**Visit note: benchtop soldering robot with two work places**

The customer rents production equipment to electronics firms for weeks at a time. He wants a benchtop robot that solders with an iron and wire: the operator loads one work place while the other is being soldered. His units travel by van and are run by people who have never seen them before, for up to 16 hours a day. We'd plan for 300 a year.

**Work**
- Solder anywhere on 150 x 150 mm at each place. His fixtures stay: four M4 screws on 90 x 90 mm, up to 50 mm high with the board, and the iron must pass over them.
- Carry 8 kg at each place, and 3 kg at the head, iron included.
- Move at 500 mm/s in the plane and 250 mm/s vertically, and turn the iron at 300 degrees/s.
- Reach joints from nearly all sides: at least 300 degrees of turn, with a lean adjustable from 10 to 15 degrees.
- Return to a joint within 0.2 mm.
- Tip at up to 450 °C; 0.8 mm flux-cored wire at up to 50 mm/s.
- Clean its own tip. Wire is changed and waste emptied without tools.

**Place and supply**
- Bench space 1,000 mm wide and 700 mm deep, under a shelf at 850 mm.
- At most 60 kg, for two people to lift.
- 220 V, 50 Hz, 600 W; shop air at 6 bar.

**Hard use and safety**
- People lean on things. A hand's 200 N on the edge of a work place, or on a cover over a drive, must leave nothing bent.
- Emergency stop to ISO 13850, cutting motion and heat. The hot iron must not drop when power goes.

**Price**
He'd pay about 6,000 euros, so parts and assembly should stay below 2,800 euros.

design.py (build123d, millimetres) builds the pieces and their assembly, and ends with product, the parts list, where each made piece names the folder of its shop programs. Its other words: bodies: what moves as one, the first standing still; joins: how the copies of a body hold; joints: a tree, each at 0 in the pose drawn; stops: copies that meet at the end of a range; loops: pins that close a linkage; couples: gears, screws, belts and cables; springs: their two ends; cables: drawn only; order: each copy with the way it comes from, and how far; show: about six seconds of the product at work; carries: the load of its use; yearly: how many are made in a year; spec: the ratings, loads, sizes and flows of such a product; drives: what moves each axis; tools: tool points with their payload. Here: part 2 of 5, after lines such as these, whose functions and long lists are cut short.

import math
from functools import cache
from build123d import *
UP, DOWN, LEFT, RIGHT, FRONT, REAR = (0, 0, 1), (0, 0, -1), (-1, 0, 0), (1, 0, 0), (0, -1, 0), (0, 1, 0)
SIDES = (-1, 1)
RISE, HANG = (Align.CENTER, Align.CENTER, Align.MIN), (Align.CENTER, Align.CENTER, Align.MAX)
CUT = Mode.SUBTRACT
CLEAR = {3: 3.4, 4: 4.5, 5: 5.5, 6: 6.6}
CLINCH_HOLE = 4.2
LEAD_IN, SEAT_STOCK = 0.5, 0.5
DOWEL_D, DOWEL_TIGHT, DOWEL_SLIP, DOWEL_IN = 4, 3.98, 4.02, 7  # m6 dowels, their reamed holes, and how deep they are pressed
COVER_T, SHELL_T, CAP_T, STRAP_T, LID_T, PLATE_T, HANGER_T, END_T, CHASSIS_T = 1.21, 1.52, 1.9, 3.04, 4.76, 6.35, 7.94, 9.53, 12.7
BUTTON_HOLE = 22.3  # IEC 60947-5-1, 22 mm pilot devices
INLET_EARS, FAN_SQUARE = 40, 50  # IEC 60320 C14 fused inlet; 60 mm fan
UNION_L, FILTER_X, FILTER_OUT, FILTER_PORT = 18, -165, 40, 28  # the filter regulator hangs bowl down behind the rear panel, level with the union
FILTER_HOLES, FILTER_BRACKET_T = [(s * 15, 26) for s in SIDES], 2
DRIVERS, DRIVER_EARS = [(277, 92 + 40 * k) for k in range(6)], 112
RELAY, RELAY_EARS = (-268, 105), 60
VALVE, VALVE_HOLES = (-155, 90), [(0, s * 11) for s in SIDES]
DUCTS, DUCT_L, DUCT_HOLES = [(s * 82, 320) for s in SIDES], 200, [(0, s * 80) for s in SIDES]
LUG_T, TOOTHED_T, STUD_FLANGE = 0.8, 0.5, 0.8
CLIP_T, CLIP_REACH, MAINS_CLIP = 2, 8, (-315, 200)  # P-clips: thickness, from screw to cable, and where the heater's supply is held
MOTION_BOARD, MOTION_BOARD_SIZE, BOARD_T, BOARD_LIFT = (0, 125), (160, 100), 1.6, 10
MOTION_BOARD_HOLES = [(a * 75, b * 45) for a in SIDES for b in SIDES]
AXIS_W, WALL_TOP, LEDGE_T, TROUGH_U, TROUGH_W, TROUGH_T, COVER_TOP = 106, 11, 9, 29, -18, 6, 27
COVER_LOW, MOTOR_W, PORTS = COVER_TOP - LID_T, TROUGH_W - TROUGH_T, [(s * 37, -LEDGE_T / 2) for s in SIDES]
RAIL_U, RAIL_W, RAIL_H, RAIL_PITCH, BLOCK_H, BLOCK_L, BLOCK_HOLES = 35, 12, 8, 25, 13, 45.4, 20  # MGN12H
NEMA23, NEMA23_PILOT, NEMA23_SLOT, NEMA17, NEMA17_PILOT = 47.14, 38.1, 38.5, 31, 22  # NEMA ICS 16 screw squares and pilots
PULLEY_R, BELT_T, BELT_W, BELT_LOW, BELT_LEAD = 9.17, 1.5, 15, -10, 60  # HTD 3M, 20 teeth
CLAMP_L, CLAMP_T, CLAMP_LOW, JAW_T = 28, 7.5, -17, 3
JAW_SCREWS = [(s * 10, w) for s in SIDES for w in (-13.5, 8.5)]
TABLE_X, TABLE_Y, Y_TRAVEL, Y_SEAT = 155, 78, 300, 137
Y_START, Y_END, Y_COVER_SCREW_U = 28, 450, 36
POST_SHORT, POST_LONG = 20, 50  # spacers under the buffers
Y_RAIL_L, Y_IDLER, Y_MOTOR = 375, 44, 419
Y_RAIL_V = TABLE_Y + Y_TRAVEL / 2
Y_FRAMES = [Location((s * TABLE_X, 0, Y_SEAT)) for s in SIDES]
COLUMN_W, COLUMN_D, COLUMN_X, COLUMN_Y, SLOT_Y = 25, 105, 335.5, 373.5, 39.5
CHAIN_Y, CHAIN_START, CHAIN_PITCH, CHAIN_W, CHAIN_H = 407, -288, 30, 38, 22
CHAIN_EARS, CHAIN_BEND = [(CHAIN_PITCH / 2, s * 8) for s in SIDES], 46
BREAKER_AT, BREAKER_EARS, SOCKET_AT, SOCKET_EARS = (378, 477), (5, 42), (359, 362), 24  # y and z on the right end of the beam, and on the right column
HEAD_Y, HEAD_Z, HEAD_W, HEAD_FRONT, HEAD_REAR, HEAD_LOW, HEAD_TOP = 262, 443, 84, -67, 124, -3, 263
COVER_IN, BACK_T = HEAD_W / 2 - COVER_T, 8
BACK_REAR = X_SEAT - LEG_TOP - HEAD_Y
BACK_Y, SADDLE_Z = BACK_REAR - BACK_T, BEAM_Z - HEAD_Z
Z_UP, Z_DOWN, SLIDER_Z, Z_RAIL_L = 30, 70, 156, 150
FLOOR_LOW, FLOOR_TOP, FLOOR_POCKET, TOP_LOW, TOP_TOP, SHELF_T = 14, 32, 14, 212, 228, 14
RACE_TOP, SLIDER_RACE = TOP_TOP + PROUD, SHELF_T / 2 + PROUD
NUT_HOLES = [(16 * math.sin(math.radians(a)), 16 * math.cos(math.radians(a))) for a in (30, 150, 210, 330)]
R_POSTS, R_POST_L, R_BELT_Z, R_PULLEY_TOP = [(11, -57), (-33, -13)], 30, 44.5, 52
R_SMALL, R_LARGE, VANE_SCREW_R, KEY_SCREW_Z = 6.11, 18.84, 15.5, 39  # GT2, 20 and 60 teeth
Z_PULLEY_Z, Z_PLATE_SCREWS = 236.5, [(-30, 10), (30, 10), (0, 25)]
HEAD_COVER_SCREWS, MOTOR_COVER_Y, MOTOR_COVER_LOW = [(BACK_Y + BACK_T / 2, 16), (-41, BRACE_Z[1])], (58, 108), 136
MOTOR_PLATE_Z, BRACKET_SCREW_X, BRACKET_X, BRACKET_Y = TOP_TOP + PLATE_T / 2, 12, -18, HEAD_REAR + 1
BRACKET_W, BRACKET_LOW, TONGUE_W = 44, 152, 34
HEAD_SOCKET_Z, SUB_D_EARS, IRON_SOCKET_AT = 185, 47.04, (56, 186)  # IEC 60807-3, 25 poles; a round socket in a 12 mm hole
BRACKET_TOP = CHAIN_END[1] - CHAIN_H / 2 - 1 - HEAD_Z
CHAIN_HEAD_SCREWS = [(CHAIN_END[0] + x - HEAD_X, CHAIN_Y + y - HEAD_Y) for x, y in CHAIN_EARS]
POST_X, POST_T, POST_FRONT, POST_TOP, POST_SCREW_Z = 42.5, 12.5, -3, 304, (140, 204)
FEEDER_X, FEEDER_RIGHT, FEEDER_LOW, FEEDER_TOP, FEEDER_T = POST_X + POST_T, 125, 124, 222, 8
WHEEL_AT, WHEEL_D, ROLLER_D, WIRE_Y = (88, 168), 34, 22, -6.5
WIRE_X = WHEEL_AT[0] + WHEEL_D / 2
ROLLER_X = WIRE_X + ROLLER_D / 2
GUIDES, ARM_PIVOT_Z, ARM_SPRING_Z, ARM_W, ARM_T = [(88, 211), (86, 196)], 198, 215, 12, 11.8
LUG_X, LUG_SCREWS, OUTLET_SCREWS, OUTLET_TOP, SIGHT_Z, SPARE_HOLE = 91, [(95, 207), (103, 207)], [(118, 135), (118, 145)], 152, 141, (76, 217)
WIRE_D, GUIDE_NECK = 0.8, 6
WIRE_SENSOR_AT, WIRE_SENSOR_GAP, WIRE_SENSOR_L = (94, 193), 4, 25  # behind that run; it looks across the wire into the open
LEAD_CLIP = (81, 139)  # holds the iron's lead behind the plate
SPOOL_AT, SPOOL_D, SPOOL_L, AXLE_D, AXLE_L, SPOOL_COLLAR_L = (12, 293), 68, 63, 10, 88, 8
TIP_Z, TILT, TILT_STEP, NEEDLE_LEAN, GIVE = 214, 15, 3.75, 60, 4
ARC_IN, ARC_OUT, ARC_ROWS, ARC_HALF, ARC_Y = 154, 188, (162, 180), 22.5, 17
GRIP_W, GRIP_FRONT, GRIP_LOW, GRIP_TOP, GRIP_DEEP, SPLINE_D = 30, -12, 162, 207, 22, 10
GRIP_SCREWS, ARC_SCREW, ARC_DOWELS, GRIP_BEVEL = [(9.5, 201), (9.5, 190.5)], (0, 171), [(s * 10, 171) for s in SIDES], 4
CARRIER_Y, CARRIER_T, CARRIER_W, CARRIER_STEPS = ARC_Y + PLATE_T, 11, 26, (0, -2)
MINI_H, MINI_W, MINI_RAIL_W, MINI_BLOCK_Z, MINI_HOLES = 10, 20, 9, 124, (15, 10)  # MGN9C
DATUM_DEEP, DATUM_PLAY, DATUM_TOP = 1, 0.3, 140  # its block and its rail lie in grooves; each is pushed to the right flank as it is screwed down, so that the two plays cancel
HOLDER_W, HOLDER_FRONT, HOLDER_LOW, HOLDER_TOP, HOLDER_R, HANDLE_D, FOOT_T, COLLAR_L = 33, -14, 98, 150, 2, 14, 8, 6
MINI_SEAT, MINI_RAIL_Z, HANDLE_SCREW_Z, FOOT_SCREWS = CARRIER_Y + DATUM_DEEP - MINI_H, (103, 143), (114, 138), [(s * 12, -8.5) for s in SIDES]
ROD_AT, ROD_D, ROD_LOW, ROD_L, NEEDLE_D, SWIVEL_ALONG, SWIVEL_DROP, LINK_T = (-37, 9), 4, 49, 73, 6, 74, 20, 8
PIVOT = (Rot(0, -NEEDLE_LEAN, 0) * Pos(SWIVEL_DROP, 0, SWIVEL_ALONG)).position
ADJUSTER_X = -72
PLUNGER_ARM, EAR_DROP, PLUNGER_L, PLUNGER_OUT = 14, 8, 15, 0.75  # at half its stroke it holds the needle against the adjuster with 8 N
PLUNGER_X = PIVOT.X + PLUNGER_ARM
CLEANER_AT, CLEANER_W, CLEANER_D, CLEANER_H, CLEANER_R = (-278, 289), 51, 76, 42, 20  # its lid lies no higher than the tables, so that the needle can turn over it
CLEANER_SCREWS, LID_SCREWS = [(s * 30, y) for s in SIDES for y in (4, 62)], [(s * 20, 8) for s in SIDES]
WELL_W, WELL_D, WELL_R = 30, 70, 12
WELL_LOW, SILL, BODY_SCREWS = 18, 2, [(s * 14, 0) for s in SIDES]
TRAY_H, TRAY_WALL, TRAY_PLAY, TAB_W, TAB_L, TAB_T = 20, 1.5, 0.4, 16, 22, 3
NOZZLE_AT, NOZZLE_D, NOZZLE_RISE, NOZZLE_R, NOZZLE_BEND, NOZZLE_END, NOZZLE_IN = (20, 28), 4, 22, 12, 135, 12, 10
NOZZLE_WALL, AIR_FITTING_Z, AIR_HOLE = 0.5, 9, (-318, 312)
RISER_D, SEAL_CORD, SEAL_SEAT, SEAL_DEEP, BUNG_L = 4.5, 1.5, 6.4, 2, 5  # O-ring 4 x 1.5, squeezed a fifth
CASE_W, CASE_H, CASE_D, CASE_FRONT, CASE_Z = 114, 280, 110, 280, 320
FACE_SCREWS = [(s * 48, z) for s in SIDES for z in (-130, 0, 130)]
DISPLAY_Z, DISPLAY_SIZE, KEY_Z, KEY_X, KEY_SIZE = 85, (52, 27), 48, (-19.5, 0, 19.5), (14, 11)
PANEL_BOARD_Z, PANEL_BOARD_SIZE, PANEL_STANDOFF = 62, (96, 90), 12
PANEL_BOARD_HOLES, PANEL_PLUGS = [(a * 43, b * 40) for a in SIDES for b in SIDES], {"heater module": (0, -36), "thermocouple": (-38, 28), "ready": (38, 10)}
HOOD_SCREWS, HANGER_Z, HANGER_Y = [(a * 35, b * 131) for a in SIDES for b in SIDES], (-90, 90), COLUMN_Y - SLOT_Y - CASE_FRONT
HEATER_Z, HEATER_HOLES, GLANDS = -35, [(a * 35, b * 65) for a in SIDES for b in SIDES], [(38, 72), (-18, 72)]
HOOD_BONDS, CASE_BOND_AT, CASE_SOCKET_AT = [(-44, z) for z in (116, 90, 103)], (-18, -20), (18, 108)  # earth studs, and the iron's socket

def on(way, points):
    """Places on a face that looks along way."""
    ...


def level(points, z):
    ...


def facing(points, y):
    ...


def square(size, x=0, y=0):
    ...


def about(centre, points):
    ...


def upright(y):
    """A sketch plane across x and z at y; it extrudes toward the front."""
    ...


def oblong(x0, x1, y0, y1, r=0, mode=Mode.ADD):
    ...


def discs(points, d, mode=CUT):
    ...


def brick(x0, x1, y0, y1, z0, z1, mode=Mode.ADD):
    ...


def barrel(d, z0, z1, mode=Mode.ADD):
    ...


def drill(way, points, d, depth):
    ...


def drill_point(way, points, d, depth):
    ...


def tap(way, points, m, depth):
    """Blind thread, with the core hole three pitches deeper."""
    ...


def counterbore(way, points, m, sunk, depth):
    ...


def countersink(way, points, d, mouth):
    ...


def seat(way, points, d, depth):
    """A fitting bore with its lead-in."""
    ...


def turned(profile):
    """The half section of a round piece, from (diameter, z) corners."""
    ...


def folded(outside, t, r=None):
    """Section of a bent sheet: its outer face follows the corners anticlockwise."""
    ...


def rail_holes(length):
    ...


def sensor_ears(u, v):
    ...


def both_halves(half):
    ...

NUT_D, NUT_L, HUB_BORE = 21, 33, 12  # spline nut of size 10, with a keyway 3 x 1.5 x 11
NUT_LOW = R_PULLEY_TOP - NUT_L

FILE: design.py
def make_head_cover_side():  # welded in and ground flush, as the cover is too deep for the brake
    with BuildPart() as side:
        with BuildSketch(Plane.YZ.offset(COVER_IN)) as outline:
            oblong(HEAD_FRONT + COVER_T, BACK_REAR, HEAD_LOW, HEAD_TOP - COVER_T)
            fillet(outline.vertices().group_by(Axis.Y)[-1].sort_by(Axis.X)[0], COVER_T)
            oblong(BACK_Y - 1, BACK_REAR + 5, FEEDER_LOW - 1, TOP_LOW + 1, 1, CUT)  # round the post's pad
            discs(HEAD_COVER_SCREWS, CLEAR[3])
        extrude(amount=COVER_T)
    return side.part


def make_motor_cover():
    half, front = HEAD_W / 2, BACK_REAR + 0.5
    with BuildPart() as cover:
        extrude(Plane.XY.offset(MOTOR_COVER_LOW) * folded([(half, front), (half, HEAD_REAR), (-half, HEAD_REAR), (-half, front)], COVER_T), HEAD_TOP - MOTOR_COVER_LOW - 3, dir=UP)
        extrude(Plane.YZ * folded([(HEAD_REAR, HEAD_TOP - 8), (HEAD_REAR, HEAD_TOP), (front, HEAD_TOP)], COVER_T), half - 3, both=True)
        for s in SIDES:
            brick(s * COVER_IN, s * half, front, HEAD_REAR - 4, HEAD_TOP - 4, HEAD_TOP)
            drill((s, 0, 0), [(s * half, y, MOTOR_PLATE_Z) for y in MOTOR_COVER_Y], CLEAR[3], COVER_T)
        with BuildSketch(upright(HEAD_REAR)):  # open below, so that the cover lifts off with all leads in place
            oblong(BRACKET_X - TONGUE_W / 2 - 1, BRACKET_X + TONGUE_W / 2 + 1, MOTOR_COVER_LOW - 5, TOP_TOP + PLATE_T + 1, 1)
        extrude(amount=COVER_T, mode=CUT)
    return cover.part


def make_chain_bracket():
    """It bears the chain's end, the head's socket and, on a wing, the iron's."""
    back, (x, z) = BRACKET_Y + CAP_T, IRON_SOCKET_AT
    with BuildPart() as bracket:
        extrude(Plane.YZ.offset(BRACKET_X) * folded([(CHAIN_Y - HEAD_Y + CHAIN_W / 2, BRACKET_TOP), (BRACKET_Y, BRACKET_TOP), (BRACKET_Y, BRACKET_LOW)], CAP_T), BRACKET_W / 2, both=True)
        with BuildSketch(upright(back)):
            oblong(BRACKET_X, x + 13, z - 15, z + 15, 4)
        extrude(amount=CAP_T)
        with BuildSketch(upright(back)):
            discs([IRON_SOCKET_AT], 12.5, Mode.ADD)
            discs([(BRACKET_X + s * BRACKET_SCREW_X, MOTOR_PLATE_Z) for s in SIDES], CLEAR[3], Mode.ADD)
            with Locations((BRACKET_X, HEAD_SOCKET_Z)):
                RectangleRounded(11.4, 41, 2)
                SlotCenterToCenter(SUB_D_EARS, 3.2, rotation=90)
        extrude(amount=CAP_T, mode=CUT)
        drill(UP, level(CHAIN_HEAD_SCREWS, BRACKET_TOP), CLINCH_HOLE, CAP_T)
    return bracket.part


# ---------------------------------------------------------------- wire feeder

def make_spool_post():
    with BuildPart() as post:
        with BuildSketch(Plane.YZ.offset(POST_X)):
            oblong(POST_FRONT, BACK_REAR + 1, FEEDER_LOW, POST_TOP, 2)
        extrude(amount=POST_T)
        counterbore(LEFT, [(POST_X, FEEDER_T / 2, z) for z in POST_SCREW_Z], 4, 4.5, POST_T)
        counterbore(LEFT, [(POST_X, *SPOOL_AT)], 5, 5.5, POST_T)
        drill(RIGHT, [(FEEDER_X, BACK_Y + BACK_T / 2, z) for z in POST_SCREW_Z], CLEAR[4], POST_T)
    return post.part


def make_feeder_plate():
    with BuildPart() as plate:
        with BuildSketch(upright(FEEDER_T)):
            oblong(FEEDER_X, FEEDER_RIGHT, FEEDER_LOW, FEEDER_TOP, 1.5)
            discs([WHEEL_AT], NEMA17_PILOT + 0.4)
        extrude(amount=FEEDER_T)
        drill(FRONT, [(ROLLER_X, 0, WHEEL_AT[1])], 11, FEEDER_T)
        counterbore(FRONT, facing(square(NEMA17, *WHEEL_AT), 0), 3, 3.5, FEEDER_T)
        drill(FRONT, facing(GUIDES + [(ROLLER_X, ARM_PIVOT_Z), WIRE_SENSOR_AT, SPARE_HOLE], 0), 4, FEEDER_T)
        drill(FRONT, facing(LUG_SCREWS + OUTLET_SCREWS, 0), 3, FEEDER_T)
        tap(REAR, facing([LEAD_CLIP], FEEDER_T), 3, 5)
        tap(LEFT, [(FEEDER_X, FEEDER_T / 2, z) for z in POST_SCREW_Z], 4, 10)
    return plate.part


WHEEL_L, WHEEL_REAR, WHEEL_SCREW = 13, -2, 10
KNURL_PITCH, KNURL_DEEP, KNURL_L = 0.6, 0.15, 8  # straight knurl DIN 82 RAA on the rim: its teeth bite the wire


def make_feed_wheel():
    with BuildPart() as wheel:  # the knurl's teeth are left undrawn
        revolve(turned([(5 + 2 * LEAD_IN, 0), (WHEEL_D - 1, 0), (WHEEL_D, 0.5), (WHEEL_D, WHEEL_L - 0.5), (WHEEL_D - 1, WHEEL_L), (5, WHEEL_L), (5, LEAD_IN)]), Axis.Z)
        with Locations((0, 0, WHEEL_L)), PolarLocations(10.5, 5, 36):
            Hole(2.5)
        drill(RIGHT, [(WHEEL_D / 2, 0, WHEEL_SCREW)], 3, WHEEL_D / 2)
    return wheel.part


ROLLER_SEAT = 16.03  # play for the retaining compound
ROLLER_REAR, GROOVE_W, GROOVE_DEEP = -3, 1.3, 0.3  # the groove keeps wire of 0.6 to 1.2 on the knurl


def make_pressure_roller():
    near, far, root = ROLLER_REAR - WIRE_Y - GROOVE_W / 2, ROLLER_REAR - WIRE_Y + GROOVE_W / 2, ROLLER_D - 2 * GROOVE_DEEP
    with BuildPart() as roller:  # on a 625 bearing
        revolve(turned([(13, 0), (ROLLER_D - 1, 0), (ROLLER_D, 0.5), (ROLLER_D, near), (root, near), (root, far), (ROLLER_D, far),
                        (ROLLER_D, 6), (ROLLER_D - 1, 6.5), (16 + 2 * LEAD_IN, 6.5), (ROLLER_SEAT, 6.5 - LEAD_IN), (ROLLER_SEAT, 1), (13, 1)]), Axis.Z)
    return roller.part


def make_pressure_arm():
    with BuildPart() as arm:
        with BuildSketch(upright(FEEDER_T + ARM_T)):
            oblong(ROLLER_X - ARM_W / 2, ROLLER_X + ARM_W / 2, WHEEL_AT[1] - 7, FEEDER_TOP - 1, 3)
        extrude(amount=ARM_T)
        drill(FRONT, [(ROLLER_X, FEEDER_T, WHEEL_AT[1])], 5, ARM_T)
        seat(REAR, [(ROLLER_X, FEEDER_T + ARM_T, ARM_PIVOT_Z)], 5, ARM_T)
        drill(LEFT, [(ROLLER_X - ARM_W / 2, FEEDER_T + ARM_T / 2, ARM_SPRING_Z)], 5.6, 3)
    return arm.part


def make_spring_lug():
    with BuildPart() as lug:
        with BuildSketch(upright(FEEDER_T + ARM_T + 1)):
            oblong(LUG_X, LUG_X + 16, 203, FEEDER_TOP - 1, 1.5)
        extrude(amount=ARM_T + 1)
        drill(REAR, facing(LUG_SCREWS, FEEDER_T + ARM_T + 1), CLEAR[3], ARM_T + 1)
        drill(LEFT, [(LUG_X, FEEDER_T + ARM_T / 2, ARM_SPRING_Z)], 6, 16)  # the screw that loads the spring: 14 N on the wire as set, 23 N when it is home
    return lug.part


OUTLET_LOW, OUTLET_T = OUTLET_TOP - 24, 14


def make_outlet_block():
    with BuildPart() as block:
        with BuildSketch(upright(0)):
            oblong(WIRE_X - 7, FEEDER_RIGHT - 1, OUTLET_LOW, OUTLET_TOP, 1.5)
        extrude(amount=OUTLET_T)
        counterbore(FRONT, facing(OUTLET_SCREWS, -OUTLET_T), 3, 3.5, OUTLET_T)
        drill(REAR, [(WIRE_X, 0, SIGHT_Z)], 2, OUTLET_T)  # shows the wire as it is threaded
        tap(DOWN, [(WIRE_X, WIRE_Y, OUTLET_LOW)], 5, 6)
        drill(UP, [(WIRE_X, WIRE_Y, OUTLET_TOP)], 2, OUTLET_TOP - OUTLET_LOW)
        countersink(UP, [(WIRE_X, WIRE_Y, OUTLET_TOP)], 2, 5)
    return block.part


def make_wire_guide():
    with BuildPart() as guide:
        revolve(turned([(0, -7), (3, -7), (4, -6.5), (4, -1.6), (3, -1.6), (3, 0), (11, 0), (11, 5), (GUIDE_NECK, 5), (GUIDE_NECK, 8), (11, 8), (11, 10.5), (10, 11), (0, 11)]), Axis.Z)
    return guide.part


COLLAR_AT, AXLE_THREAD = 3 + SPOOL_L + 1, 11


def make_spool_axle():
    with BuildPart() as axle:
        revolve(turned([(0, 0), (15, 0), (15, 3), (AXLE_D, 3), (AXLE_D, AXLE_L - 1), (AXLE_D - 2, AXLE_L), (0, AXLE_L)]), Axis.Z)
        tap(DOWN, [(0, 0, 0)], 5, AXLE_THREAD)
    return axle.part


# ---------------------------------------------------------------- iron unit

SLIT, SAW_D, SAW_AT = 1.5, 45, (20, 201)
RELIEF_Z = GRIP_TOP - GRIP_DEEP - SLIT


def make_shaft_clamp():
    half = GRIP_W / 2
    with BuildPart() as clamp:
        with BuildSketch(Plane.XY.offset(GRIP_LOW)):
            oblong(-half, half, GRIP_FRONT, ARC_Y, 1)
        extrude(amount=GRIP_TOP - GRIP_LOW)
        seat(UP, [(0, 0, GRIP_TOP)], SPLINE_D, GRIP_DEEP)
        drill(FRONT, facing([SAW_AT], -SLIT / 2), SAW_D, SLIT)  # the slit, as the saw leaves it
        brick(-half, half, GRIP_FRONT, SLIT / 2, RELIEF_Z, RELIEF_Z + SLIT, CUT)  # frees the front jaw
        drill(FRONT, facing(GRIP_SCREWS, GRIP_FRONT), 4, ARC_Y - GRIP_FRONT)
        counterbore(FRONT, facing(GRIP_SCREWS, GRIP_FRONT), 4, 3, -GRIP_FRONT)
        counterbore(FRONT, facing([ARC_SCREW], GRIP_FRONT), 5, 5, ARC_Y - GRIP_FRONT)
        seat(REAR, facing(ARC_DOWELS, ARC_Y), DOWEL_TIGHT, 8)
        with BuildSketch(upright(ARC_Y)):  # the handle rises past this corner at the least lean
            Polygon((half - GRIP_BEVEL, GRIP_LOW), (half, GRIP_LOW), (half, GRIP_LOW + GRIP_BEVEL), align=None)
        extrude(amount=ARC_Y - GRIP_FRONT, mode=CUT)
    return clamp.part


def spoke(r, a):
    return r * math.sin(math.radians(a)), r * math.cos(math.radians(a))


def make_arc_plate():
    """The inner row is tapped for the carrier's screws, and the outer row reamed for its dowels, which keep the tip on the R axis at every lean."""
    tapped, reamed = ([spoke(r, k * TILT_STEP) for k in range(-5, 6)] for r in ARC_ROWS)
    with BuildPart() as plate:
        with BuildSketch(upright(CARRIER_Y)) as outline:
            Circle(ARC_OUT)
            Circle(ARC_IN, mode=CUT)
            Polygon((0, 0), spoke(2 * ARC_OUT, ARC_HALF), spoke(2 * ARC_OUT, -ARC_HALF), align=None, mode=Mode.INTERSECT)
            fillet([v for v in outline.vertices() if abs(v.X) > 20], 2)
        extrude(amount=PLATE_T)
        drill(REAR, facing(tapped, CARRIER_Y), 4, PLATE_T)
        seat(REAR, facing(reamed, CARRIER_Y), DOWEL_SLIP, PLATE_T)
        drill(FRONT, facing([ARC_SCREW], ARC_Y), 5, PLATE_T)
        seat(FRONT, facing(ARC_DOWELS, ARC_Y), DOWEL_SLIP, PLATE_T)
    return plate.part


CARRIER_LOW, GUIDE_Y, SPRING_POCKET = HOLDER_LOW + GIVE, CARRIER_Y + (CARRIER_T + DATUM_DEEP) / 2, 8
CARRIER_SCREWS, CARRIER_DOWELS = ([spoke(r, k * TILT_STEP) for k in CARRIER_STEPS] for r in ARC_ROWS)
MINI_SCREWS = [(a * MINI_HOLES[0] / 2, MINI_BLOCK_Z + b * MINI_HOLES[1] / 2) for a in SIDES for b in SIDES]


def make_carrier():
    rear, half = CARRIER_Y + CARRIER_T, CARRIER_W / 2
    with BuildPart() as carrier:
        with BuildSketch(upright(rear)) as outline:
            oblong(-half, half, CARRIER_LOW, ARC_OUT - 3)
            oblong(CARRIER_DOWELS[1][0] - 5, half, ARC_IN, ARC_OUT - 3)
            fillet(outline.vertices(), 3.5)
        extrude(amount=CARRIER_T)
        with BuildSketch(upright(CARRIER_Y + DATUM_DEEP)), Locations((0, (CARRIER_LOW + DATUM_TOP) / 2)):
            SlotCenterToCenter(DATUM_TOP - CARRIER_LOW, MINI_W + DATUM_PLAY, rotation=90)
        extrude(amount=DATUM_DEEP, mode=CUT)
        counterbore(REAR, facing(CARRIER_SCREWS, rear), 4, 5, CARRIER_T)
        seat(FRONT, facing(CARRIER_DOWELS, CARRIER_Y), DOWEL_TIGHT, CARRIER_T)
        counterbore(REAR, facing(MINI_SCREWS, rear), 3, 4.5, CARRIER_T)
        drill(DOWN, [(0, GUIDE_Y, CARRIER_LOW)], 6.6, SPRING_POCKET)
        tap(DOWN, [(0, GUIDE_Y, CARRIER_LOW + SPRING_POCKET)], 3, 7)
    return carrier.part


def make_iron_block():
    with BuildPart() as block:
        with BuildSketch(Plane.XY.offset(HOLDER_LOW)):
            oblong(-HOLDER_W / 2, HOLDER_W / 2, HOLDER_FRONT, MINI_SEAT + DATUM_DEEP, HOLDER_R)
            with Locations((0, MINI_SEAT + DATUM_DEEP)):
                Rectangle(MINI_RAIL_W + DATUM_PLAY, 2 * DATUM_DEEP, mode=CUT)
        extrude(amount=HOLDER_TOP - HOLDER_LOW)
        seat(UP, [(0, 0, HOLDER_TOP)], HANDLE_D, HOLDER_TOP - HOLDER_LOW)
        drill(RIGHT, [(HOLDER_W / 2, 0, z) for z in HANDLE_SCREW_Z], 4, HOLDER_W / 2)
        drill(REAR, [(0, MINI_SEAT, z) for z in MINI_RAIL_Z], 3, MINI_SEAT)
        tap(DOWN, level(FOOT_SCREWS, HOLDER_LOW), 3, 10)
    return block.part


FOOT_LOW = HOLDER_LOW - FOOT_T


def make_foot_plate():
    with BuildPart() as foot:
        with BuildSketch(Plane.XY.offset(FOOT_LOW)) as outline:
            Polygon((-20, -16), (29, -16), (29, 14), (8, 14), (8, 35), (-8, 35), (-8, 14), (ROD_AT[0] - 6, 14), (ROD_AT[0] - 6, 1), (-20, 1), align=None)
            fillet(outline.vertices(), 3.5)
        extrude(amount=FOOT_T)
        drill(DOWN, [(0, 0, FOOT_LOW)], HANDLE_D + 0.5, FOOT_T)
        drill(DOWN, level(FOOT_SCREWS, FOOT_LOW), CLEAR[3], FOOT_T)
        drill(DOWN, [(0, GUIDE_Y, FOOT_LOW)], 4.3, FOOT_T)
        seat(DOWN, level([ROD_AT], FOOT_LOW), ROD_D + 0.1, FOOT_T)
        drill(FRONT, [(ROD_AT[0], 1, FOOT_LOW + FOOT_T / 2)], 3, ROD_AT[1] - 1)
    return foot.part


def make_needle_rod():
    with BuildPart() as rod:
        revolve(turned([(0, 0), (ROD_D - 1, 0), (ROD_D, 0.5), (ROD_D, ROD_L - 0.5), (ROD_D - 1, ROD_L), (0, ROD_L)]), Axis.Z)
    return rod.part


SWIVEL_T = 2 * ROD_AT[1] - LINK_T


def make_needle_link():
    with BuildPart() as link:
        with BuildSketch(Plane.XY.offset(PIVOT.Z - LINK_T / 2)) as outline:
            Polygon((ROD_AT[0] + 9, ROD_AT[1] + LINK_T / 2), (ADJUSTER_X - 5, ROD_AT[1] + LINK_T / 2), (ADJUSTER_X - 5, -5), (ADJUSTER_X + 4, -5), (ADJUSTER_X + 4, SWIVEL_T / 2), (ROD_AT[0] + 9, SWIVEL_T / 2), align=None)
            oblong(PLUNGER_X - 4, PLUNGER_X + 4, -5, ROD_AT[1])
            fillet(outline.vertices(), 2.5)
        extrude(amount=LINK_T)
        seat(UP, level([ROD_AT], PIVOT.Z + LINK_T / 2), ROD_D + 0.1, LINK_T)
        drill(UP, [(ADJUSTER_X, 0, PIVOT.Z + LINK_T / 2)], 3, LINK_T)
        drill(UP, [(PLUNGER_X, 0, PIVOT.Z + LINK_T / 2)], 4, LINK_T)
        drill(RIGHT, [(ROD_AT[0] + 9, ROD_AT[1], PIVOT.Z)], 3, 9)
        drill(FRONT, [(PIVOT.X, SWIVEL_T / 2, PIVOT.Z)], 3, LINK_T)
    return link.part


def make_needle_swivel():
    with BuildPart() as swivel:
        with BuildSketch(upright(SWIVEL_T / 2)) as outline:
            oblong(-9, SWIVEL_DROP + 5, SWIVEL_ALONG - 5.5, SWIVEL_ALONG + 5.5)
            with Locations(Location((SWIVEL_DROP, SWIVEL_ALONG), -NEEDLE_LEAN)):  # the ear that the plunger presses on
                oblong(-6, PLUNGER_ARM + 4.5, -EAR_DROP - 5, -EAR_DROP)
            fillet(outline.vertices(), 2.1)
        extrude(amount=SWIVEL_T)
        drill(FRONT, [(SWIVEL_DROP, -SWIVEL_T / 2, SWIVEL_ALONG)], CLEAR[3], SWIVEL_T)
        seat(UP, [(0, 0, SWIVEL_ALONG + 5.5)], NEEDLE_D, 11)
        drill(LEFT, [(-9, 0, SWIVEL_ALONG)], 3, 9)
    return swivel.part


# ---------------------------------------------------------------- tip cleaner

LID_Z = PLATE_T + CLEANER_H


def make_cleaner_base():
    with BuildPart() as base:
        with BuildSketch():
            oblong(-35, 35, -CLEANER_D / 2 - 2, 69, 4)
        extrude(amount=PLATE_T)
        drill(UP, level(CLEANER_SCREWS, PLATE_T), CLEAR[3], PLATE_T)
        drill(DOWN, level(BODY_SCREWS, 0), CLEAR[4], PLATE_T)
        countersink(DOWN, level(BODY_SCREWS, 0), CLEAR[4], 9)
    return base.part


def cleaner_outline():
    with BuildSketch() as outline:
        Rectangle(CLEANER_W, CLEANER_D)
        fillet(outline.vertices().group_by(Axis.Y)[0], CLEANER_R)
        fillet(outline.vertices().group_by(Axis.Y)[-1], 1)
    return outline.sketch


def make_cleaner_body():
    """The jet meets the tray's front wall, which turns it down; the air leaves by the lid's mouth and the open back."""
    outline, (x, y) = cleaner_outline(), NOZZLE_AT
    run = CLEANER_D / 2 + y + 3
    with BuildPart() as body:
        extrude(outline, CLEANER_H)
        with BuildSketch(Plane.XY.offset(WELL_LOW)):
            RectangleRounded(WELL_W, WELL_D, WELL_R)
        extrude(amount=CLEANER_H, mode=CUT)
        brick(-WELL_W / 2, WELL_W / 2, 0, CLEANER_D, WELL_LOW + SILL, CLEANER_H, CUT)
        drill(FRONT, [(0, -CLEANER_D / 2, AIR_FITTING_Z)], 8, 10)
        drill(FRONT, [(0, -CLEANER_D / 2, AIR_FITTING_Z)], 6.8, run)  # the air runs under the well, across, and up the side wall
        drill_point(FRONT, [(0, -CLEANER_D / 2, AIR_FITTING_Z)], 6.8, run)
        drill(RIGHT, [(CLEANER_W / 2, y, AIR_FITTING_Z)], 5, BUNG_L + 1)
        drill(RIGHT, [(CLEANER_W / 2, y, AIR_FITTING_Z)], 4.2, CLEANER_W / 2)
        drill(UP, [(x, y, CLEANER_H)], RISER_D, CLEANER_H - AIR_FITTING_Z - 1)
        drill(UP, [(x, y, CLEANER_H)], SEAL_SEAT, SEAL_DEEP)
        tap(UP, level(LID_SCREWS, CLEANER_H), 3, 7)
        tap(DOWN, level(BODY_SCREWS, 0), 4, 11)
    return body.part


def make_dross_tray():
    """It is lifted over the sill by its tab, and drawn out to the rear."""
    with BuildPart() as tray:
        with BuildSketch() as tub:
            RectangleRounded(WELL_W - 2 * TRAY_PLAY, WELL_D - 2 * TRAY_PLAY, WELL_R - TRAY_PLAY)
        extrude(amount=TRAY_H)
        with BuildSketch(Plane.XY.offset(TRAY_H)) as rim:
            add(tub.sketch)
            oblong(-TAB_W / 2, TAB_W / 2, 0, WELL_D / 2 + TAB_L)
            fillet([v for v in rim.vertices() if abs(abs(v.X) - TAB_W / 2) < 0.01], 6.5)
        extrude(amount=-TAB_T)
        with BuildSketch(Plane.XY.offset(TRAY_WALL)):
            offset(tub.sketch, -TRAY_WALL)
        extrude(amount=TRAY_H, mode=CUT)
    return tray.part


def make_cleaner_lid():
    outline = cleaner_outline()
    with BuildPart() as lid:
        with BuildSketch():
            add(outline)
            oblong(-WELL_W / 2, WELL_W / 2, -WELL_D / 2, 23, WELL_R, CUT)
            discs(LID_SCREWS, CLEAR[3])
            discs([NOZZLE_AT], NOZZLE_D + 0.2)
        extrude(amount=STRAP_T)
    return lid.part


def make_air_nozzle():
    with BuildPart() as nozzle:
        with BuildLine(Plane.XZ) as path:
            stem = Line((0, -NOZZLE_IN), (0, NOZZLE_RISE))
            bow = JernArc(stem @ 1, stem % 1, NOZZLE_R, -NOZZLE_BEND)
            Line(bow @ 1, bow @ 1 + (bow % 1) * NOZZLE_END)
        with BuildSketch(Plane.XY.offset(-NOZZLE_IN)):
            Circle(NOZZLE_D / 2)
            Circle(NOZZLE_D / 2 - NOZZLE_WALL, mode=CUT)
        sweep(path=path.wire())
    return nozzle.part


# ---------------------------------------------------------------- temperature controller

def panel_windows(grow, mode):
    with Locations((0, DISPLAY_Z)):
        RectangleRounded(DISPLAY_SIZE[0] + grow, DISPLAY_SIZE[1] + grow, 1, mode=mode)
    with Locations(*[(x, KEY_Z) for x in KEY_X]):
        RectangleRounded(KEY_SIZE[0] + grow, KEY_SIZE[1] + grow, 1, mode=mode)


PANEL_POSTS = about((0, PANEL_BOARD_Z), PANEL_BOARD_HOLES)


def make_controller_case():
    half, top, rear = CASE_W / 2 - COVER_T - 0.2, CASE_H / 2, CASE_D - COVER_T
    with BuildPart() as case:
        extrude(Plane.YZ * folded([(rear, top - 16), (rear, top), (0, top), (0, -top), (rear, -top), (rear, 16 - top)], COVER_T), half, both=True)
        with BuildSketch(upright(COVER_T)):
            panel_windows(2, Mode.ADD)
            discs(FACE_SCREWS + PANEL_POSTS, CLINCH_HOLE, Mode.ADD)
        extrude(amount=COVER_T, mode=CUT)
        with BuildSketch(), Locations((0, 58)), GridLocations(8, 0, 5, 1):
            SlotOverall(44, 3.5, rotation=90)  # vents, top and bottom
        with BuildSketch(), Locations((-half, rear), (half, rear)):
            Rectangle(4, 10)  # the return flanges clear the bends of the hood
        extrude(amount=top, both=True, mode=CUT)
        drill(REAR, facing(HOOD_SCREWS, rear), CLINCH_HOLE, COVER_T)
    return case.part


def make_controller_hood():
    half = CASE_W / 2
    with BuildPart() as hood:
        extrude(folded([(half, 0), (half, CASE_D), (-half, CASE_D), (-half, 0)], COVER_T), CASE_H / 2, both=True)
        drill(REAR, facing(HOOD_SCREWS, CASE_D), CLEAR[3], COVER_T)
        drill(REAR, facing(about((0, HEATER_Z), HEATER_HOLES), CASE_D), CLEAR[4], COVER_T)
        drill(REAR, facing(GLANDS + [CASE_SOCKET_AT], CASE_D), 12.5, COVER_T)
        drill(RIGHT, [(half, HANGER_Y, z) for z in HANGER_Z], CLEAR[5], COVER_T)
        drill(LEFT, [(-half, HANGER_Y, z) for z in HANGER_Z], 10, COVER_T)  # the driver's way to them
    return hood.part


def make_controller_face():
    with BuildPart() as face:
        with BuildSketch(upright(0)):
            RectangleRounded(CASE_W - 8, CASE_H - 9, 2)
            panel_windows(0, CUT)
            discs(FACE_SCREWS, CLEAR[3])
        extrude(amount=COVER_T)
    return face.part


def make_hanger():
    with BuildPart() as bar:
        with BuildSketch():
            RectangleRounded(HANGER_Z[1] - HANGER_Z[0] + 30, 24, 3)
            discs([(z, 0) for z in HANGER_Z], CLEAR[5])
        extrude(amount=HANGER_T)
    return bar.part


def bare_board(size, holes):
    with BuildPart() as board:
        with BuildSketch():
            Rectangle(*size)
            discs(holes, 3.2)
        extrude(amount=BOARD_T)
    return board.part


def make_motion_board():
    return bare_board(MOTION_BOARD_SIZE, MOTION_BOARD_HOLES)


def make_panel_board():
    return bare_board(PANEL_BOARD_SIZE, PANEL_BOARD_HOLES)


IRON_SPRING = dict(wire=0.5, outer=6, active_coils=8, free_length=19, fitted_length=GIVE + SPRING_POCKET)
PRESSURE_SPRING = dict(wire=0.8, outer=4.8, active_coils=8, free_length=17, fitted_length=14)


def make_iron_spring():
    return sleeve(IRON_SPRING["outer"], IRON_SPRING["outer"] - 2 * IRON_SPRING["wire"], IRON_SPRING["fitted_length"])


def make_pressure_spring():
    return sleeve(PRESSURE_SPRING["outer"], PRESSURE_SPRING["outer"] - 2 * PRESSURE_SPRING["wire"], PRESSURE_SPRING["fitted_length"])


# ---------------------------------------------------------------- bought parts, to their catalogue sizes

@cache
def lathed(*profile):
    with BuildPart() as piece:
        revolve(turned(profile), Axis.Z)
    return piece.part


def sleeve(outer, bore, length):
    return lathed((bore, 0), (outer, 0), (outer, length), (bore, length))


def inner_ring(bore, outer, width):
    return sleeve(bore + 0.32 * (outer - bore), bore, width)


def outer_ring(bore, outer, width):
    return sleeve(outer, bore + 0.32 * (outer - bore) + 0.5, width)


def hexagon(flats, z0, z1, mode=Mode.ADD):
    with BuildSketch(Plane.XY.offset(z0)) as outline:
        RegularPolygon(flats / 2, 6, major_radius=False)
    extrude(outline.sketch, z1 - z0, mode=mode)


@cache
def make_fixing(size):
    """Screws, dowels and press-in parts by their standard's name."""
    kind, numbers = size.split()
    d, length = (*map(float, numbers.lstrip("M").split("x")), 0)[:2]
    shank = [(0, -length), (0.78 * d, -length), (d, 0.12 * d - length)]
    if kind == "ISO2338":
        return lathed((0, 0), (0.8 * d, 0), (d, d / 10), (d, length - d / 10), (0.8 * d, length), (0, length))
    if kind == "CLINCH":
        return lathed((d, -0.9), (CLINCH_HOLE, -0.9), (CLINCH_HOLE, 0), (6.3, 0), (6.3, 1.5), (d, 1.5))
    if kind == "STANDOFF":
        return sleeve(CLINCH_HOLE, d, length)
    cap = {3: 5.5, 4: 7, 5: 8.5, 6: 10}[d]
    head, key = {"ISO4762": ([(d, 0), (cap, 0), (cap, 0.9 * d), (0.9 * cap, d), (0, d)], {3: 2.5, 4: 3, 5: 4, 6: 5}[d]),
                 "ISO7380": ([(d, 0), (min(1.9 * d, 10.5), 0), (min(1.9 * d, 10.5), 0.08 * d), (1.6 * d, 0.33 * d), (0.9 * d, 0.55 * d), (0, 0.55 * d)], 0.62 * d),
                 "ISO10642": ([(d, -0.62 * d), (2.24 * d, 0), (0, 0)], 0.6 * d),
                 "ISO4026": ([(d, 0), (0, 0)], d / 2)}[kind]
    with BuildPart() as screw:
        revolve(turned(shank + head), Axis.Z)
        hexagon(key, head[-1][1] - 0.4 * d, head[-1][1], CUT)
    return screw.part


def make_nut(d, flats, height):
    with BuildPart() as nut:
        hexagon(flats, 0, height)
        barrel(d, 0, height, CUT)
    return nut.part


def make_hex_spacer(m, flats, length, stud=6, thread=8):
    """Stud below, thread above."""
    with BuildPart() as spacer:
        hexagon(flats, 0, length)
        barrel(m, -stud, 0)
        barrel(m, length - thread, length, CUT)
    return spacer.part


def make_shoulder_screw(d, length, m):
    with BuildPart() as screw:
        revolve(turned([(0, -length - 6), (m, -length - 6), (m, -length), (d - 0.04, -length), (d - 0.04, 0), (d + 3.5, 0), (d + 3.5, 3), (0, 3)]), Axis.Z)
        hexagon(2.5, 1, 3, CUT)
    return screw.part


def make_thumb_screw(length, head):
    with BuildPart() as screw:
        revolve(turned([(0, -length), (2.3, -length), (3, 0.4 - length), (3, 0), (head, 0), (head, 4), (head - 1, 4.5), (0, 4.5)]), Axis.Z)
        with Locations((0, 0, 2)), PolarLocations(head / 2 + 0.2, 12):
            Cylinder(0.6, 6, mode=CUT)
    return screw.part

def make_t_nut():
    with BuildPart() as nut:
        brick(-5, 5, -7, 7, -5.2, -2)
        brick(-2.9, 2.9, -7, 7, -2, -0.4)
        barrel(5, -6, 0, CUT)
    return nut.part


def make_collar(bore, length):
    with BuildPart() as collar:
        barrel(bore + 8, 0, length)
        barrel(bore + 0.04, 0, length, CUT)
        drill(RIGHT, [(bore / 2 + 4, 0, length / 2)], 3, bore / 2 + 4)
    return collar.part


def make_toothed_washer():
    with BuildPart() as washer:
        with BuildSketch():
            Circle(4)
            discs([(0, 0)], 4.3)
            with PolarLocations(4, 8):
                Rectangle(1.8, 1.2, mode=CUT)
        extrude(amount=TOOTHED_T)
    return washer.part


def make_o_ring(bore, cord):
    with BuildPart() as ring:
        Torus((bore + cord) / 2, cord / 2)
    return ring.part


def make_rail(length, width=RAIL_W, height=RAIL_H, sunk=4.5, holes=None):
    with BuildPart() as rail:
        with BuildSketch(upright(0)):
            oblong(-width / 2, width / 2, 0, height)
            discs([(s * width / 2, height - 2.3) for s in SIDES], 2)
        extrude(amount=length / 2, both=True)
        places = [(0, v, height) for v in holes or rail_holes(length)]
        drill(UP, places, 3.5, height)
        drill(UP, places, 6, sunk)
    return rail.part


def make_block(width=27, length=BLOCK_L, top=BLOCK_H, rail=(RAIL_W, RAIL_H), holes=(BLOCK_HOLES, BLOCK_HOLES), thread=3.5):
    with BuildPart() as block:
        with BuildSketch(upright(0)):
            oblong(-width / 2, width / 2, rail[1] - 4.5, top)
            oblong(-rail[0] / 2 - 0.05, rail[0] / 2 + 0.05, 0, rail[1] + 0.05, mode=CUT)
            discs([(s * rail[0] / 2, rail[1] - 2.3) for s in SIDES], 1.9, Mode.ADD)
        extrude(amount=length / 2, both=True)
        drill(UP, [(a * holes[0] / 2, b * holes[1] / 2, top) for a in SIDES for b in SIDES], 3, thread)
    return block.part


def make_motor(size, length, pilot, holes, m, shaft, brake=0):
    """A stepper's case: face on z = 0, shaft up."""
    with BuildPart() as motor:
        for z0, z1, corner in ((-8, 0, 2), (8 - length, -8, 6), (-length, 8 - length, 2)):
            with BuildSketch(Plane.XY.offset(z0)) as outline:
                Rectangle(size, size)
                chamfer(outline.vertices(), corner)
            extrude(amount=z1 - z0)
        if brake:
            barrel(size - 4, -length - brake, -length)
        barrel(pilot, 0, 1.6)
        barrel(shaft + 0.1, 4 - length, 1.6, CUT)
        barrel(0.55 * size + 0.4, 8 - length, -8, CUT)
        drill(UP, level(square(holes), 0), m, 1.5 * m)
    return motor.part


def make_rotor(size, length, shaft, reach):
    with BuildPart() as rotor:
        barrel(shaft - 0.01, 4.05 - length, reach)
        barrel(0.55 * size, 8.05 - length, -8.05)
        brick(shaft / 2 - 0.5, shaft, -shaft, shaft, 3, reach, CUT)
    return rotor.part


def toothed(radius, teeth, groove, z0, z1):
    with BuildSketch(Plane.XY.offset(z0)) as rim:
        Circle(radius)
        with PolarLocations(radius - 0.1 * groove, teeth):
            Circle(groove / 2, mode=CUT)
    extrude(rim.sketch, z1 - z0)


def make_pulley(radius, groove, width, bore, m, hub=16):
    """Twenty teeth between flanges, on a hub 8 long with a set screw."""
    with BuildPart() as pulley:
        barrel(hub, 0, 8)
        toothed(radius, 20, groove, 9, 9.5 + width)
        for z in (8, 9.5 + width):
            barrel(2 * radius + 5, z, z + 1)
        barrel(bore, 0, width + 11, CUT)
        drill(RIGHT, [(hub / 2, 0, 4.5)], m, hub / 2)
    return pulley.part


def make_spline_pulley():
    with BuildPart() as pulley:
        barrel(28.5, FLOOR_TOP, FLOOR_TOP + 3)
        barrel(35, FLOOR_TOP + 3, R_BELT_Z - 1.5)
        toothed(R_LARGE, 60, 1.1, R_BELT_Z - 0.5, R_PULLEY_TOP - 1)
        for z in (R_BELT_Z - 1.5, R_PULLEY_TOP - 1):
            barrel(41, z, z + 1)
        barrel(25, FLOOR_TOP, R_PULLEY_TOP, CUT)
        drill(RIGHT, [(17.5, 0, KEY_SCREW_Z)], 3, 17.5)
        drill(LEFT, [(-17.5, 0, KEY_SCREW_Z)], DOWEL_TIGHT, 17.5)
        drill(UP, [(0, s * VANE_SCREW_R, R_PULLEY_TOP) for s in SIDES], 3, 7)
    return pulley.part


def make_idler():
    low, high = BELT_LOW - 0.25, BELT_LOW + BELT_W + 0.25
    return lathed((11.1, low - 1), (23, low - 1), (23, low), (2 * PULLEY_R, low), (2 * PULLEY_R, high), (23, high), (23, high + 1), (11.1, high + 1))


def make_idler_core():
    low, high = BELT_LOW - 1.25, BELT_LOW + BELT_W + 1.25
    return lathed((5.1, TROUGH_W), (13, TROUGH_W), (13, low - 0.1), (11, low - 0.1), (11, high + 0.1), (13, high + 0.1), (13, high + 0.75), (5.1, high + 0.75))


def make_belt(a, b, ra, rb, thickness, width):
    """An endless belt round two pulleys at a and b; its teeth are left undrawn."""
    a, b = Vector(*a), Vector(*b)
    along = (b - a).normalized()
    lean = math.degrees(math.acos((ra - rb) / (b - a).length))
    one, two = along.rotate(Axis.Z, lean), along.rotate(Axis.Z, -lean)
    with BuildPart() as belt:
        with BuildSketch():
            for more, mode in ((thickness, Mode.ADD), (0, CUT)):
                p, q = ra + more, rb + more
                with BuildLine():
                    ThreePointArc(a + one * p, a - along * p, a + two * p)
                    Line(a + two * p, b + two * q)
                    ThreePointArc(b + two * q, b + along * q, b + one * q)
                    Line(b + one * q, a + one * p)
                make_face(mode=mode)
        extrude(amount=width)
    return belt.part


JAW_U = PULLEY_R + 0.05 - JAW_T


def make_jaw():
    with BuildPart() as jaw:
        brick(JAW_U, JAW_U + JAW_T, -CLAMP_L / 2, CLAMP_L / 2, CLAMP_LOW, BLOCK_H - 1)
        with Locations((JAW_U + JAW_T, 0, BELT_LOW + BELT_W / 2)), GridLocations(0, 3, 1, CLAMP_L // 3):
            Box(2.2, 1.6, BELT_W + 1, mode=CUT)
        drill(LEFT, [(JAW_U, v, w) for v, w in JAW_SCREWS], CLEAR[3], JAW_T)
    return jaw.part


def make_sensor():
    with BuildPart() as sensor:
        brick(-6.5, 6.5, -13, 13, 0, 3)
        brick(-6.5, 6.5, -3.5, 3.5, 3, 20)
        brick(-2.5, 2.5, -4, 4, 10, 20, CUT)
        drill(UP, level(sensor_ears(0, 0), 3), CLEAR[3], 3)
    return sensor.part


SCREW_END, STOP_T = SLIDER_Z - Z_DOWN - SHELF_T / 2 - 13, 4  # the nut meets the stop washer 3 below its travel, and the top plate 3 above it


def make_ball_screw():
    low, shoulder = SCREW_END, RACE_TOP - 14
    with BuildPart() as screw:
        revolve(turned([(0, low), (11, low), (12, low + 0.5), (12, shoulder), (8, shoulder), (8, Z_PULLEY_Z - 0.5), (6, Z_PULLEY_Z - 0.5), (6, Z_PULLEY_Z + 19), (0, Z_PULLEY_Z + 19)]), Axis.Z)
        brick(2.5, 4, -4, 4, Z_PULLEY_Z, Z_PULLEY_Z + 19, CUT)
        drill(DOWN, [(0, 0, low)], 4, 9)
    return screw.part


def make_ball_nut():
    with BuildPart() as nut:
        with BuildSketch():
            Circle(20)
            Rectangle(30, 50, mode=Mode.INTERSECT)
            discs(NUT_HOLES, CLEAR[4])
        extrude(amount=-10)
        barrel(23.98, 0, 30)
        barrel(12.1, -10, 30, CUT)
    return nut.part


SPLINE_LOW, SPLINE_NECK = TIP_Z + GRIP_TOP - GRIP_DEEP - HEAD_Z, SLIDER_Z + SLIDER_RACE - 12


def make_spline_shaft():
    with BuildPart() as shaft:
        revolve(turned([(0, SPLINE_LOW), (SPLINE_D - 1, SPLINE_LOW), (SPLINE_D, SPLINE_LOW + 0.5), (SPLINE_D, SPLINE_NECK), (8, SPLINE_NECK), (8, SPLINE_NECK + 19.5), (7, SPLINE_NECK + 20), (0, SPLINE_NECK + 20)]), Axis.Z)
        drill(UP, [(0, s * SPLINE_D / 2, SPLINE_NECK - 3) for s in SIDES], 2.4, SPLINE_NECK - 3 - SPLINE_LOW)  # ball tracks
    return shaft.part


def make_spline_nut():
    with BuildPart() as nut:
        with BuildSketch(Plane.XY.offset(NUT_LOW)):
            Circle(NUT_D / 2 - 0.005)
            discs([(0, 0)], SPLINE_D + 0.1)
            discs([(0, s * SPLINE_D / 2) for s in SIDES], 2.34, Mode.ADD)
        extrude(amount=NUT_L)
        brick(NUT_D / 2 - 1.5, NUT_D, -1.5, 1.5, NUT_LOW + NUT_L / 2 - 5.5, NUT_LOW + NUT_L / 2 + 5.5, CUT)
    return nut.part


def make_chain_link(floors=SIDES):
    """Pins on the inner cheeks at x = 0, eyes in the outer cheeks one pitch on. An end link is open, for its screws."""
    half, cheek = CHAIN_W / 2, 2
    with BuildPart() as link:
        for s in SIDES:
            for y, centre, x in ((half - cheek / 2, CHAIN_PITCH, 11.2), (half - 1.5 * cheek - 0.1, 0, CHAIN_PITCH - 11.2)):
                with BuildSketch(upright(s * y)):
                    oblong(centre, x, -CHAIN_H / 2, CHAIN_H / 2)
                    discs([(centre, 0)], CHAIN_H, Mode.ADD)
                    discs([(CHAIN_PITCH, 0)], 6.1)
                extrude(amount=cheek / 2, both=True)
            brick(11.2, CHAIN_PITCH - 11.2, s * half, s * (half - 2 * cheek), -CHAIN_H / 2, CHAIN_H / 2)
            with Locations(*on((0, s, 0), [(0, s * half, 0)])):
                Cylinder(3, 2 * cheek, align=HANG)
        for s in floors:
            brick(7, CHAIN_PITCH - 7, 2 * cheek + 0.2 - half, half - 2 * cheek - 0.2, s * CHAIN_H / 2, s * (CHAIN_H / 2 - 2))
            brick(11.2, CHAIN_PITCH - 11.2, -half, half, s * CHAIN_H / 2, s * (CHAIN_H / 2 - 2))
        if len(floors) == 1:
            brick(7, CHAIN_PITCH - 7, -half, half, floors[0] * CHAIN_H / 2, floors[0] * (CHAIN_H / 2 + 1))
            drill(UP, level(CHAIN_EARS, CHAIN_H), CLEAR[3], 2 * CHAIN_H)
    return link.part


def make_grommet(hole, wall, bore):
    return lathed((bore, -wall - 1.5), (hole + 2, -wall - 1.5), (hole + 2, -wall), (hole, -wall), (hole, 0), (hole + 2, 0), (hole + 2, 1.5), (bore, 1.5))


def make_fitting(m, flats, length, tube):
    """Push-in fitting; its thread points down."""
    with BuildPart() as fitting:
        barrel(m, -5 if m < 8 else -8, 0)
        hexagon(flats, 0, length / 2)
        barrel(flats - 1.5, length / 2, length)
        barrel(tube, 1, length, CUT)
        barrel(m / 2, -8, 1, CUT)
    return fitting.part


SUB_D_POST, SUB_D_FLANGE, SUB_D_BACK, SUB_D_HOOD = 6, 4, 9, 40
SUB_D_HOLES = [(s * SUB_D_EARS / 2, 0) for s in SIDES]


def make_head_socket():
    """Its flange lies behind the panel, whose face is z = 0."""
    with BuildPart() as socket:
        brick(-26.5, 26.5, -6.25, 6.25, -CAP_T - SUB_D_FLANGE, -CAP_T)
        with BuildSketch(Plane.XY.offset(-CAP_T - SUB_D_BACK)):
            RectangleRounded(38.4, 7.9, 2)
        extrude(amount=SUB_D_BACK + 6)
        drill(UP, level(SUB_D_HOLES, -CAP_T), 3, SUB_D_FLANGE)
    return socket.part


def make_head_plug():
    with BuildPart() as plug:
        with BuildSketch(upright(0)):
            Polygon(*both_halves([(26.5, SUB_D_POST), (26.5, SUB_D_POST + 6), (20, SUB_D_POST + 6), (20, 26), (10, SUB_D_HOOD)]), align=None)
        extrude(amount=7.5, both=True)
        with BuildSketch():
            RectangleRounded(40, 9.5, 2.5)
            RectangleRounded(38.6, 8.1, 2, mode=CUT)
        extrude(amount=SUB_D_POST)
        drill(UP, level(SUB_D_HOLES, SUB_D_POST + 6), CLEAR[3], 6)
    return plug.part


SOCKET_BACK, PLUG_TAIL = 10, 38


def make_iron_socket():
    return lathed((0, -SOCKET_BACK), (12, -SOCKET_BACK), (12, 0), (16, 0), (16, 2), (12, 2), (12, 9), (0, 9))


def make_iron_plug():
    return lathed((12, 2), (15, 2), (15, 12), (12, 13), (12, 30), (9, PLUG_TAIL), (0, PLUG_TAIL), (0, 10), (12, 10))


def make_p_clip(d):
    """For a cable of this diameter; its screw stands on the origin."""
    r = d / 2 + CLIP_T / 2
    with BuildPart() as clip:
        with BuildSketch(Plane.XZ):
            oblong(-CLIP_REACH, 3.5, 0, CLIP_T)
            discs([(-CLIP_REACH, r)], 2 * r, Mode.ADD)
            discs([(-CLIP_REACH, r)], d)
        extrude(amount=3.5, both=True)
        drill(UP, [(0, 0, CLIP_T)], CLEAR[3], CLIP_T)
    return clip.part


def make_weld_stud():
    return lathed((0, 0), (9, 0), (9, STUD_FLANGE), (4, STUD_FLANGE), (4, 8), (0, 8))


LEGEND_T = 2


def make_legend():
    with BuildPart() as legend:
        with BuildSketch():
            Circle(15)
            oblong(-15, 15, -2, 31, 1.5)
            discs([(0, 0)], BUTTON_HOLE)
        extrude(amount=LEGEND_T)
        add(make_legend_card(), mode=CUT)
    return legend.part


def make_legend_card():
    with BuildPart() as card:
        brick(-12, 12, 17.5, 28, 1.4, LEGEND_T)
        brick(-13, 13, 17.5, 28, 0.8, 1.4)
    return card.part


def make_bezel():
    return lathed((0, -14), (22, -14), (22, LEGEND_T), (29, LEGEND_T), (29, 9), (27, 11), (23.2, 11), (23.2, 4), (0, 4))


def make_button_cap():
    return lathed((0, 4), (23, 4), (23, 11.5), (21, 12.5), (0, 12.5))


def make_selector_knob():
    with BuildPart() as knob:
        barrel(23, 4, 13)
        with BuildSketch(Plane.XY.offset(13)):
            SlotOverall(25, 7, rotation=-45)
        extrude(amount=11, taper=4)
    return knob.part


def make_mushroom():
    return lathed((0, 4), (23, 4), (23, 20), (38, 21), (40, 23), (40, 30), (36, 33.5), (22, 36), (0, 37))


def make_contact_block():
    with BuildPart() as block:
        barrel(30, -SHELL_T - 8, -SHELL_T)
        with BuildSketch(Plane.XY.offset(-SHELL_T - 8)):
            RectangleRounded(28, 32, 3)
        extrude(amount=-32)
        barrel(22, -15, 0, CUT)
    return block.part


def make_driver():
    with BuildPart() as driver:
        brick(-59, 59, -13, 13, 0, 3)
        brick(-49, 49, -17, 17, 0, 72)
        with Locations((0, 17, 38)), GridLocations(9, 0, 10, 1):
            Box(5, 10, 70, mode=CUT)
        for x0, x1 in ((-44, -14), (10, 44)):
            brick(x0, x1, -12, -2, 72, 82)
        drill(UP, [(s * DRIVER_EARS / 2, 0, 3) for s in SIDES], CLEAR[4], 3)
    return driver.part


def make_supply(width, length, height, holes, m):
    """An enclosed unit with its terminals on a step at the front."""
    with BuildPart() as supply:
        brick(-width / 2, width / 2, -length / 2, length / 2, 0, height)
        brick(4 - width / 2, width / 2 - 4, -length / 2, 14 - length / 2, height - 12, height, CUT)
        with Locations((0, 8, height)), GridLocations(width / 8, 0, 6, 1):
            Box(4, length / 2, 2, mode=CUT)
        drill(DOWN, level(holes, 0), m, 5.5)
    return supply.part


def make_relay():
    with BuildPart() as relay:
        brick(-35, 35, -12, 12, 0, 2)
        brick(-25, 25, -17, 17, 0, 46)
        drill(UP, [(s * RELAY_EARS / 2, 0, 2) for s in SIDES], CLEAR[4], 2)
    return relay.part


def make_valve():
    with BuildPart() as valve:
        brick(-9, 9, -20, 20, 0, 19)
        brick(-11, 11, -52, -20, 0, 28)
        drill(UP, level(VALVE_HOLES, 19), CLEAR[3], 19)
    return valve.part


def make_filter_regulator():
    """Origin between its ports; the air runs from right to left."""
    with BuildPart() as unit:
        Box(25, 25, 24)
        barrel(22, -50, 0)  # the bowl
        barrel(8, -58, -50)  # its drain
        barrel(18, 0, 47)  # the knob
        extrude(Plane.YZ * folded([(-FILTER_OUT, 33), (-FILTER_OUT, 12), (12.5, 12)], FILTER_BRACKET_T), 20, both=True)
        with BuildSketch(Plane.YZ):
            Circle(5.5)
        extrude(amount=FILTER_PORT, both=True)
        for s in SIDES:
            drill((s, 0, 0), [(s * FILTER_PORT, 0, 0)], 6, 13)
        drill(RIGHT, [(FILTER_PORT, 0, 0)], 2.5, 2 * FILTER_PORT)
        drill(FRONT, facing(FILTER_HOLES, -FILTER_OUT), CLEAR[3], FILTER_BRACKET_T)
    return unit.part


def make_duct():
    with BuildPart() as duct:
        brick(-15, 15, -DUCT_L / 2, DUCT_L / 2, 0, 40)
        brick(-13.5, 13.5, -DUCT_L / 2, DUCT_L / 2, 1.5, 40, CUT)
        with Locations((0, 0, 26)), GridLocations(0, 20, 1, 9):
            Box(32, 9, 30, mode=CUT)
        drill(UP, level(DUCT_HOLES, 1.5), CLEAR[4], 1.5)
    return duct.part


def make_inlet():
    with BuildPart() as inlet:
        with BuildSketch():
            RectangleRounded(INLET_EARS + 9, 56, 5)
        extrude(amount=2.5)
        with BuildSketch():
            RectangleRounded(27.4, 47.4, 2)
        extrude(amount=-28)
        brick(-12, 12, -21, -4, -15, 3, CUT)
        drill(UP, [(s * INLET_EARS / 2, 0, 2.5) for s in SIDES], CLEAR[3], 2.5)
    return inlet.part


def make_fan():
    with BuildPart() as fan:
        with BuildSketch():
            RectangleRounded(60, 60, 4)
            discs([(0, 0)], 57)
            Circle(13)
            with PolarLocations(20, 7):
                Rectangle(19, 6, rotation=20)
            discs(square(FAN_SQUARE), 4)
        extrude(amount=15)
    return fan.part


def make_earth_lug():
    with BuildPart() as lug:
        with BuildSketch():
            SlotCenterPoint((6, 0), (0, 0), 8)
            discs([(0, 0)], 4.3)
        extrude(amount=LUG_T)
    return lug.part


def make_breaker_box():
    with BuildPart() as box:
        with BuildSketch(Plane.YZ):
            Polygon((-53, 0), (53, 0), (53, 36), (42, 66), (36, 66), (36, 50), (-34, 50), (-34, 66), (-38, 66), (-53, 40), align=None)
        extrude(amount=26, both=True)
        fillet(box.edges().filter_by(Axis.X).filter_by(lambda e: abs(e.center().Y) > 37 and e.center().Z > 1), 3)
        drill(DOWN, [(0, z, 0) for z in BREAKER_EARS], 4, 11)
    return box.part


def make_breaker_lid():
    with BuildPart() as lid:
        brick(-26, 26, -34, 36, 50, 67)
        fillet(lid.edges().filter_by(Axis.Y).group_by(Axis.Z)[-1], 4)
    return lid.part


SOCKET_SCREWS = [(COLUMN_Y - SLOT_Y - SOCKET_AT[0], s * SOCKET_EARS) for s in SIDES]


def make_socket_box():
    with BuildPart() as box:
        with BuildSketch():
            RectangleRounded(70, 70, 4)
        extrude(amount=40)
        fillet(box.edges().group_by(Axis.Z)[-1], 3)
        counterbore(UP, level(SOCKET_SCREWS, 40), 5, 35, 40)
        brick(0, 11, -10, 10, 33, 40, CUT)  # nine-pin socket
    return box.part


def make_display():
    with BuildPart() as display:
        brick(0.4 - DISPLAY_SIZE[0] / 2, DISPLAY_SIZE[0] / 2 - 0.4, 0.4 - DISPLAY_SIZE[1] / 2, DISPLAY_SIZE[1] / 2 - 0.4, 0, PANEL_STANDOFF + 0.5)
        with Locations(*[(s * DISPLAY_SIZE[0] / 6, 0, PANEL_STANDOFF + 0.5) for s in SIDES]):
            Box(1, DISPLAY_SIZE[1], 1, mode=CUT)
    return display.part


def make_key():
    with BuildPart() as key:
        brick(-6, 6, -6, 6, 0, 4)
        with BuildSketch():
            RectangleRounded(KEY_SIZE[0] - 0.8, KEY_SIZE[1] - 0.8, 1)
        extrude(amount=PANEL_STANDOFF + 6)
        chamfer(key.edges().group_by(Axis.Z)[-1], 0.6)
    return key.part


# ---------------------------------------------------------------- places

class BeltAxis:
    """One of the three belt axes: its frame, where its parts lie along the travel, and for each end the plate, its face and the spacers under its buffers."""

    def __init__(self, name, number, frame, body, at, home, rail_l, rail_v, idler, motor, ends):
        self.name, self.number, self.frame, self.body, self.at, self.home = name, number, frame, body, at, home
        self.rail_l, self.rail_v, self.idler, self.motor, self.ends = rail_l, rail_v, idler, motor, ends
        self.saddle, self.rotor = frame * Pos(0, at, 0), frame * Pos(0, motor, MOTOR_W) * Rot(0, 0, -90)
        self.pulley = self.rotor * Pos(0, 0, BELT_LOW - 9.25 - MOTOR_W)


def way(frame, direction=UP):
    """A direction of that frame, as the product sees it."""
    return [round(v, 6) for v in (frame * Pos(direction)).position - frame.position]


def point(frame, *at):
    return list((frame * Pos(*at)).position) if at else list(frame.position)


def plane(frame, origin, z_dir, x_dir):
    return frame * Location(Plane(origin, x_dir=x_dir, z_dir=z_dir))


def places(frame, direction, points):
    return [frame * p for p in on(direction, points)]


WORLD = Location()
Y_AXES = [BeltAxis(f"y{k}", k, frame, f"table {k}", TABLE_Y, TABLE_Y, Y_RAIL_L, Y_RAIL_V, Y_IDLER, Y_MOTOR,
                   [(f"Y end plate-{2 * k - 1}", Y_START, 0), (f"Y end plate-{2 * k}", Y_END, POST_SHORT)]) for k, frame in enumerate(Y_FRAMES, 1)]
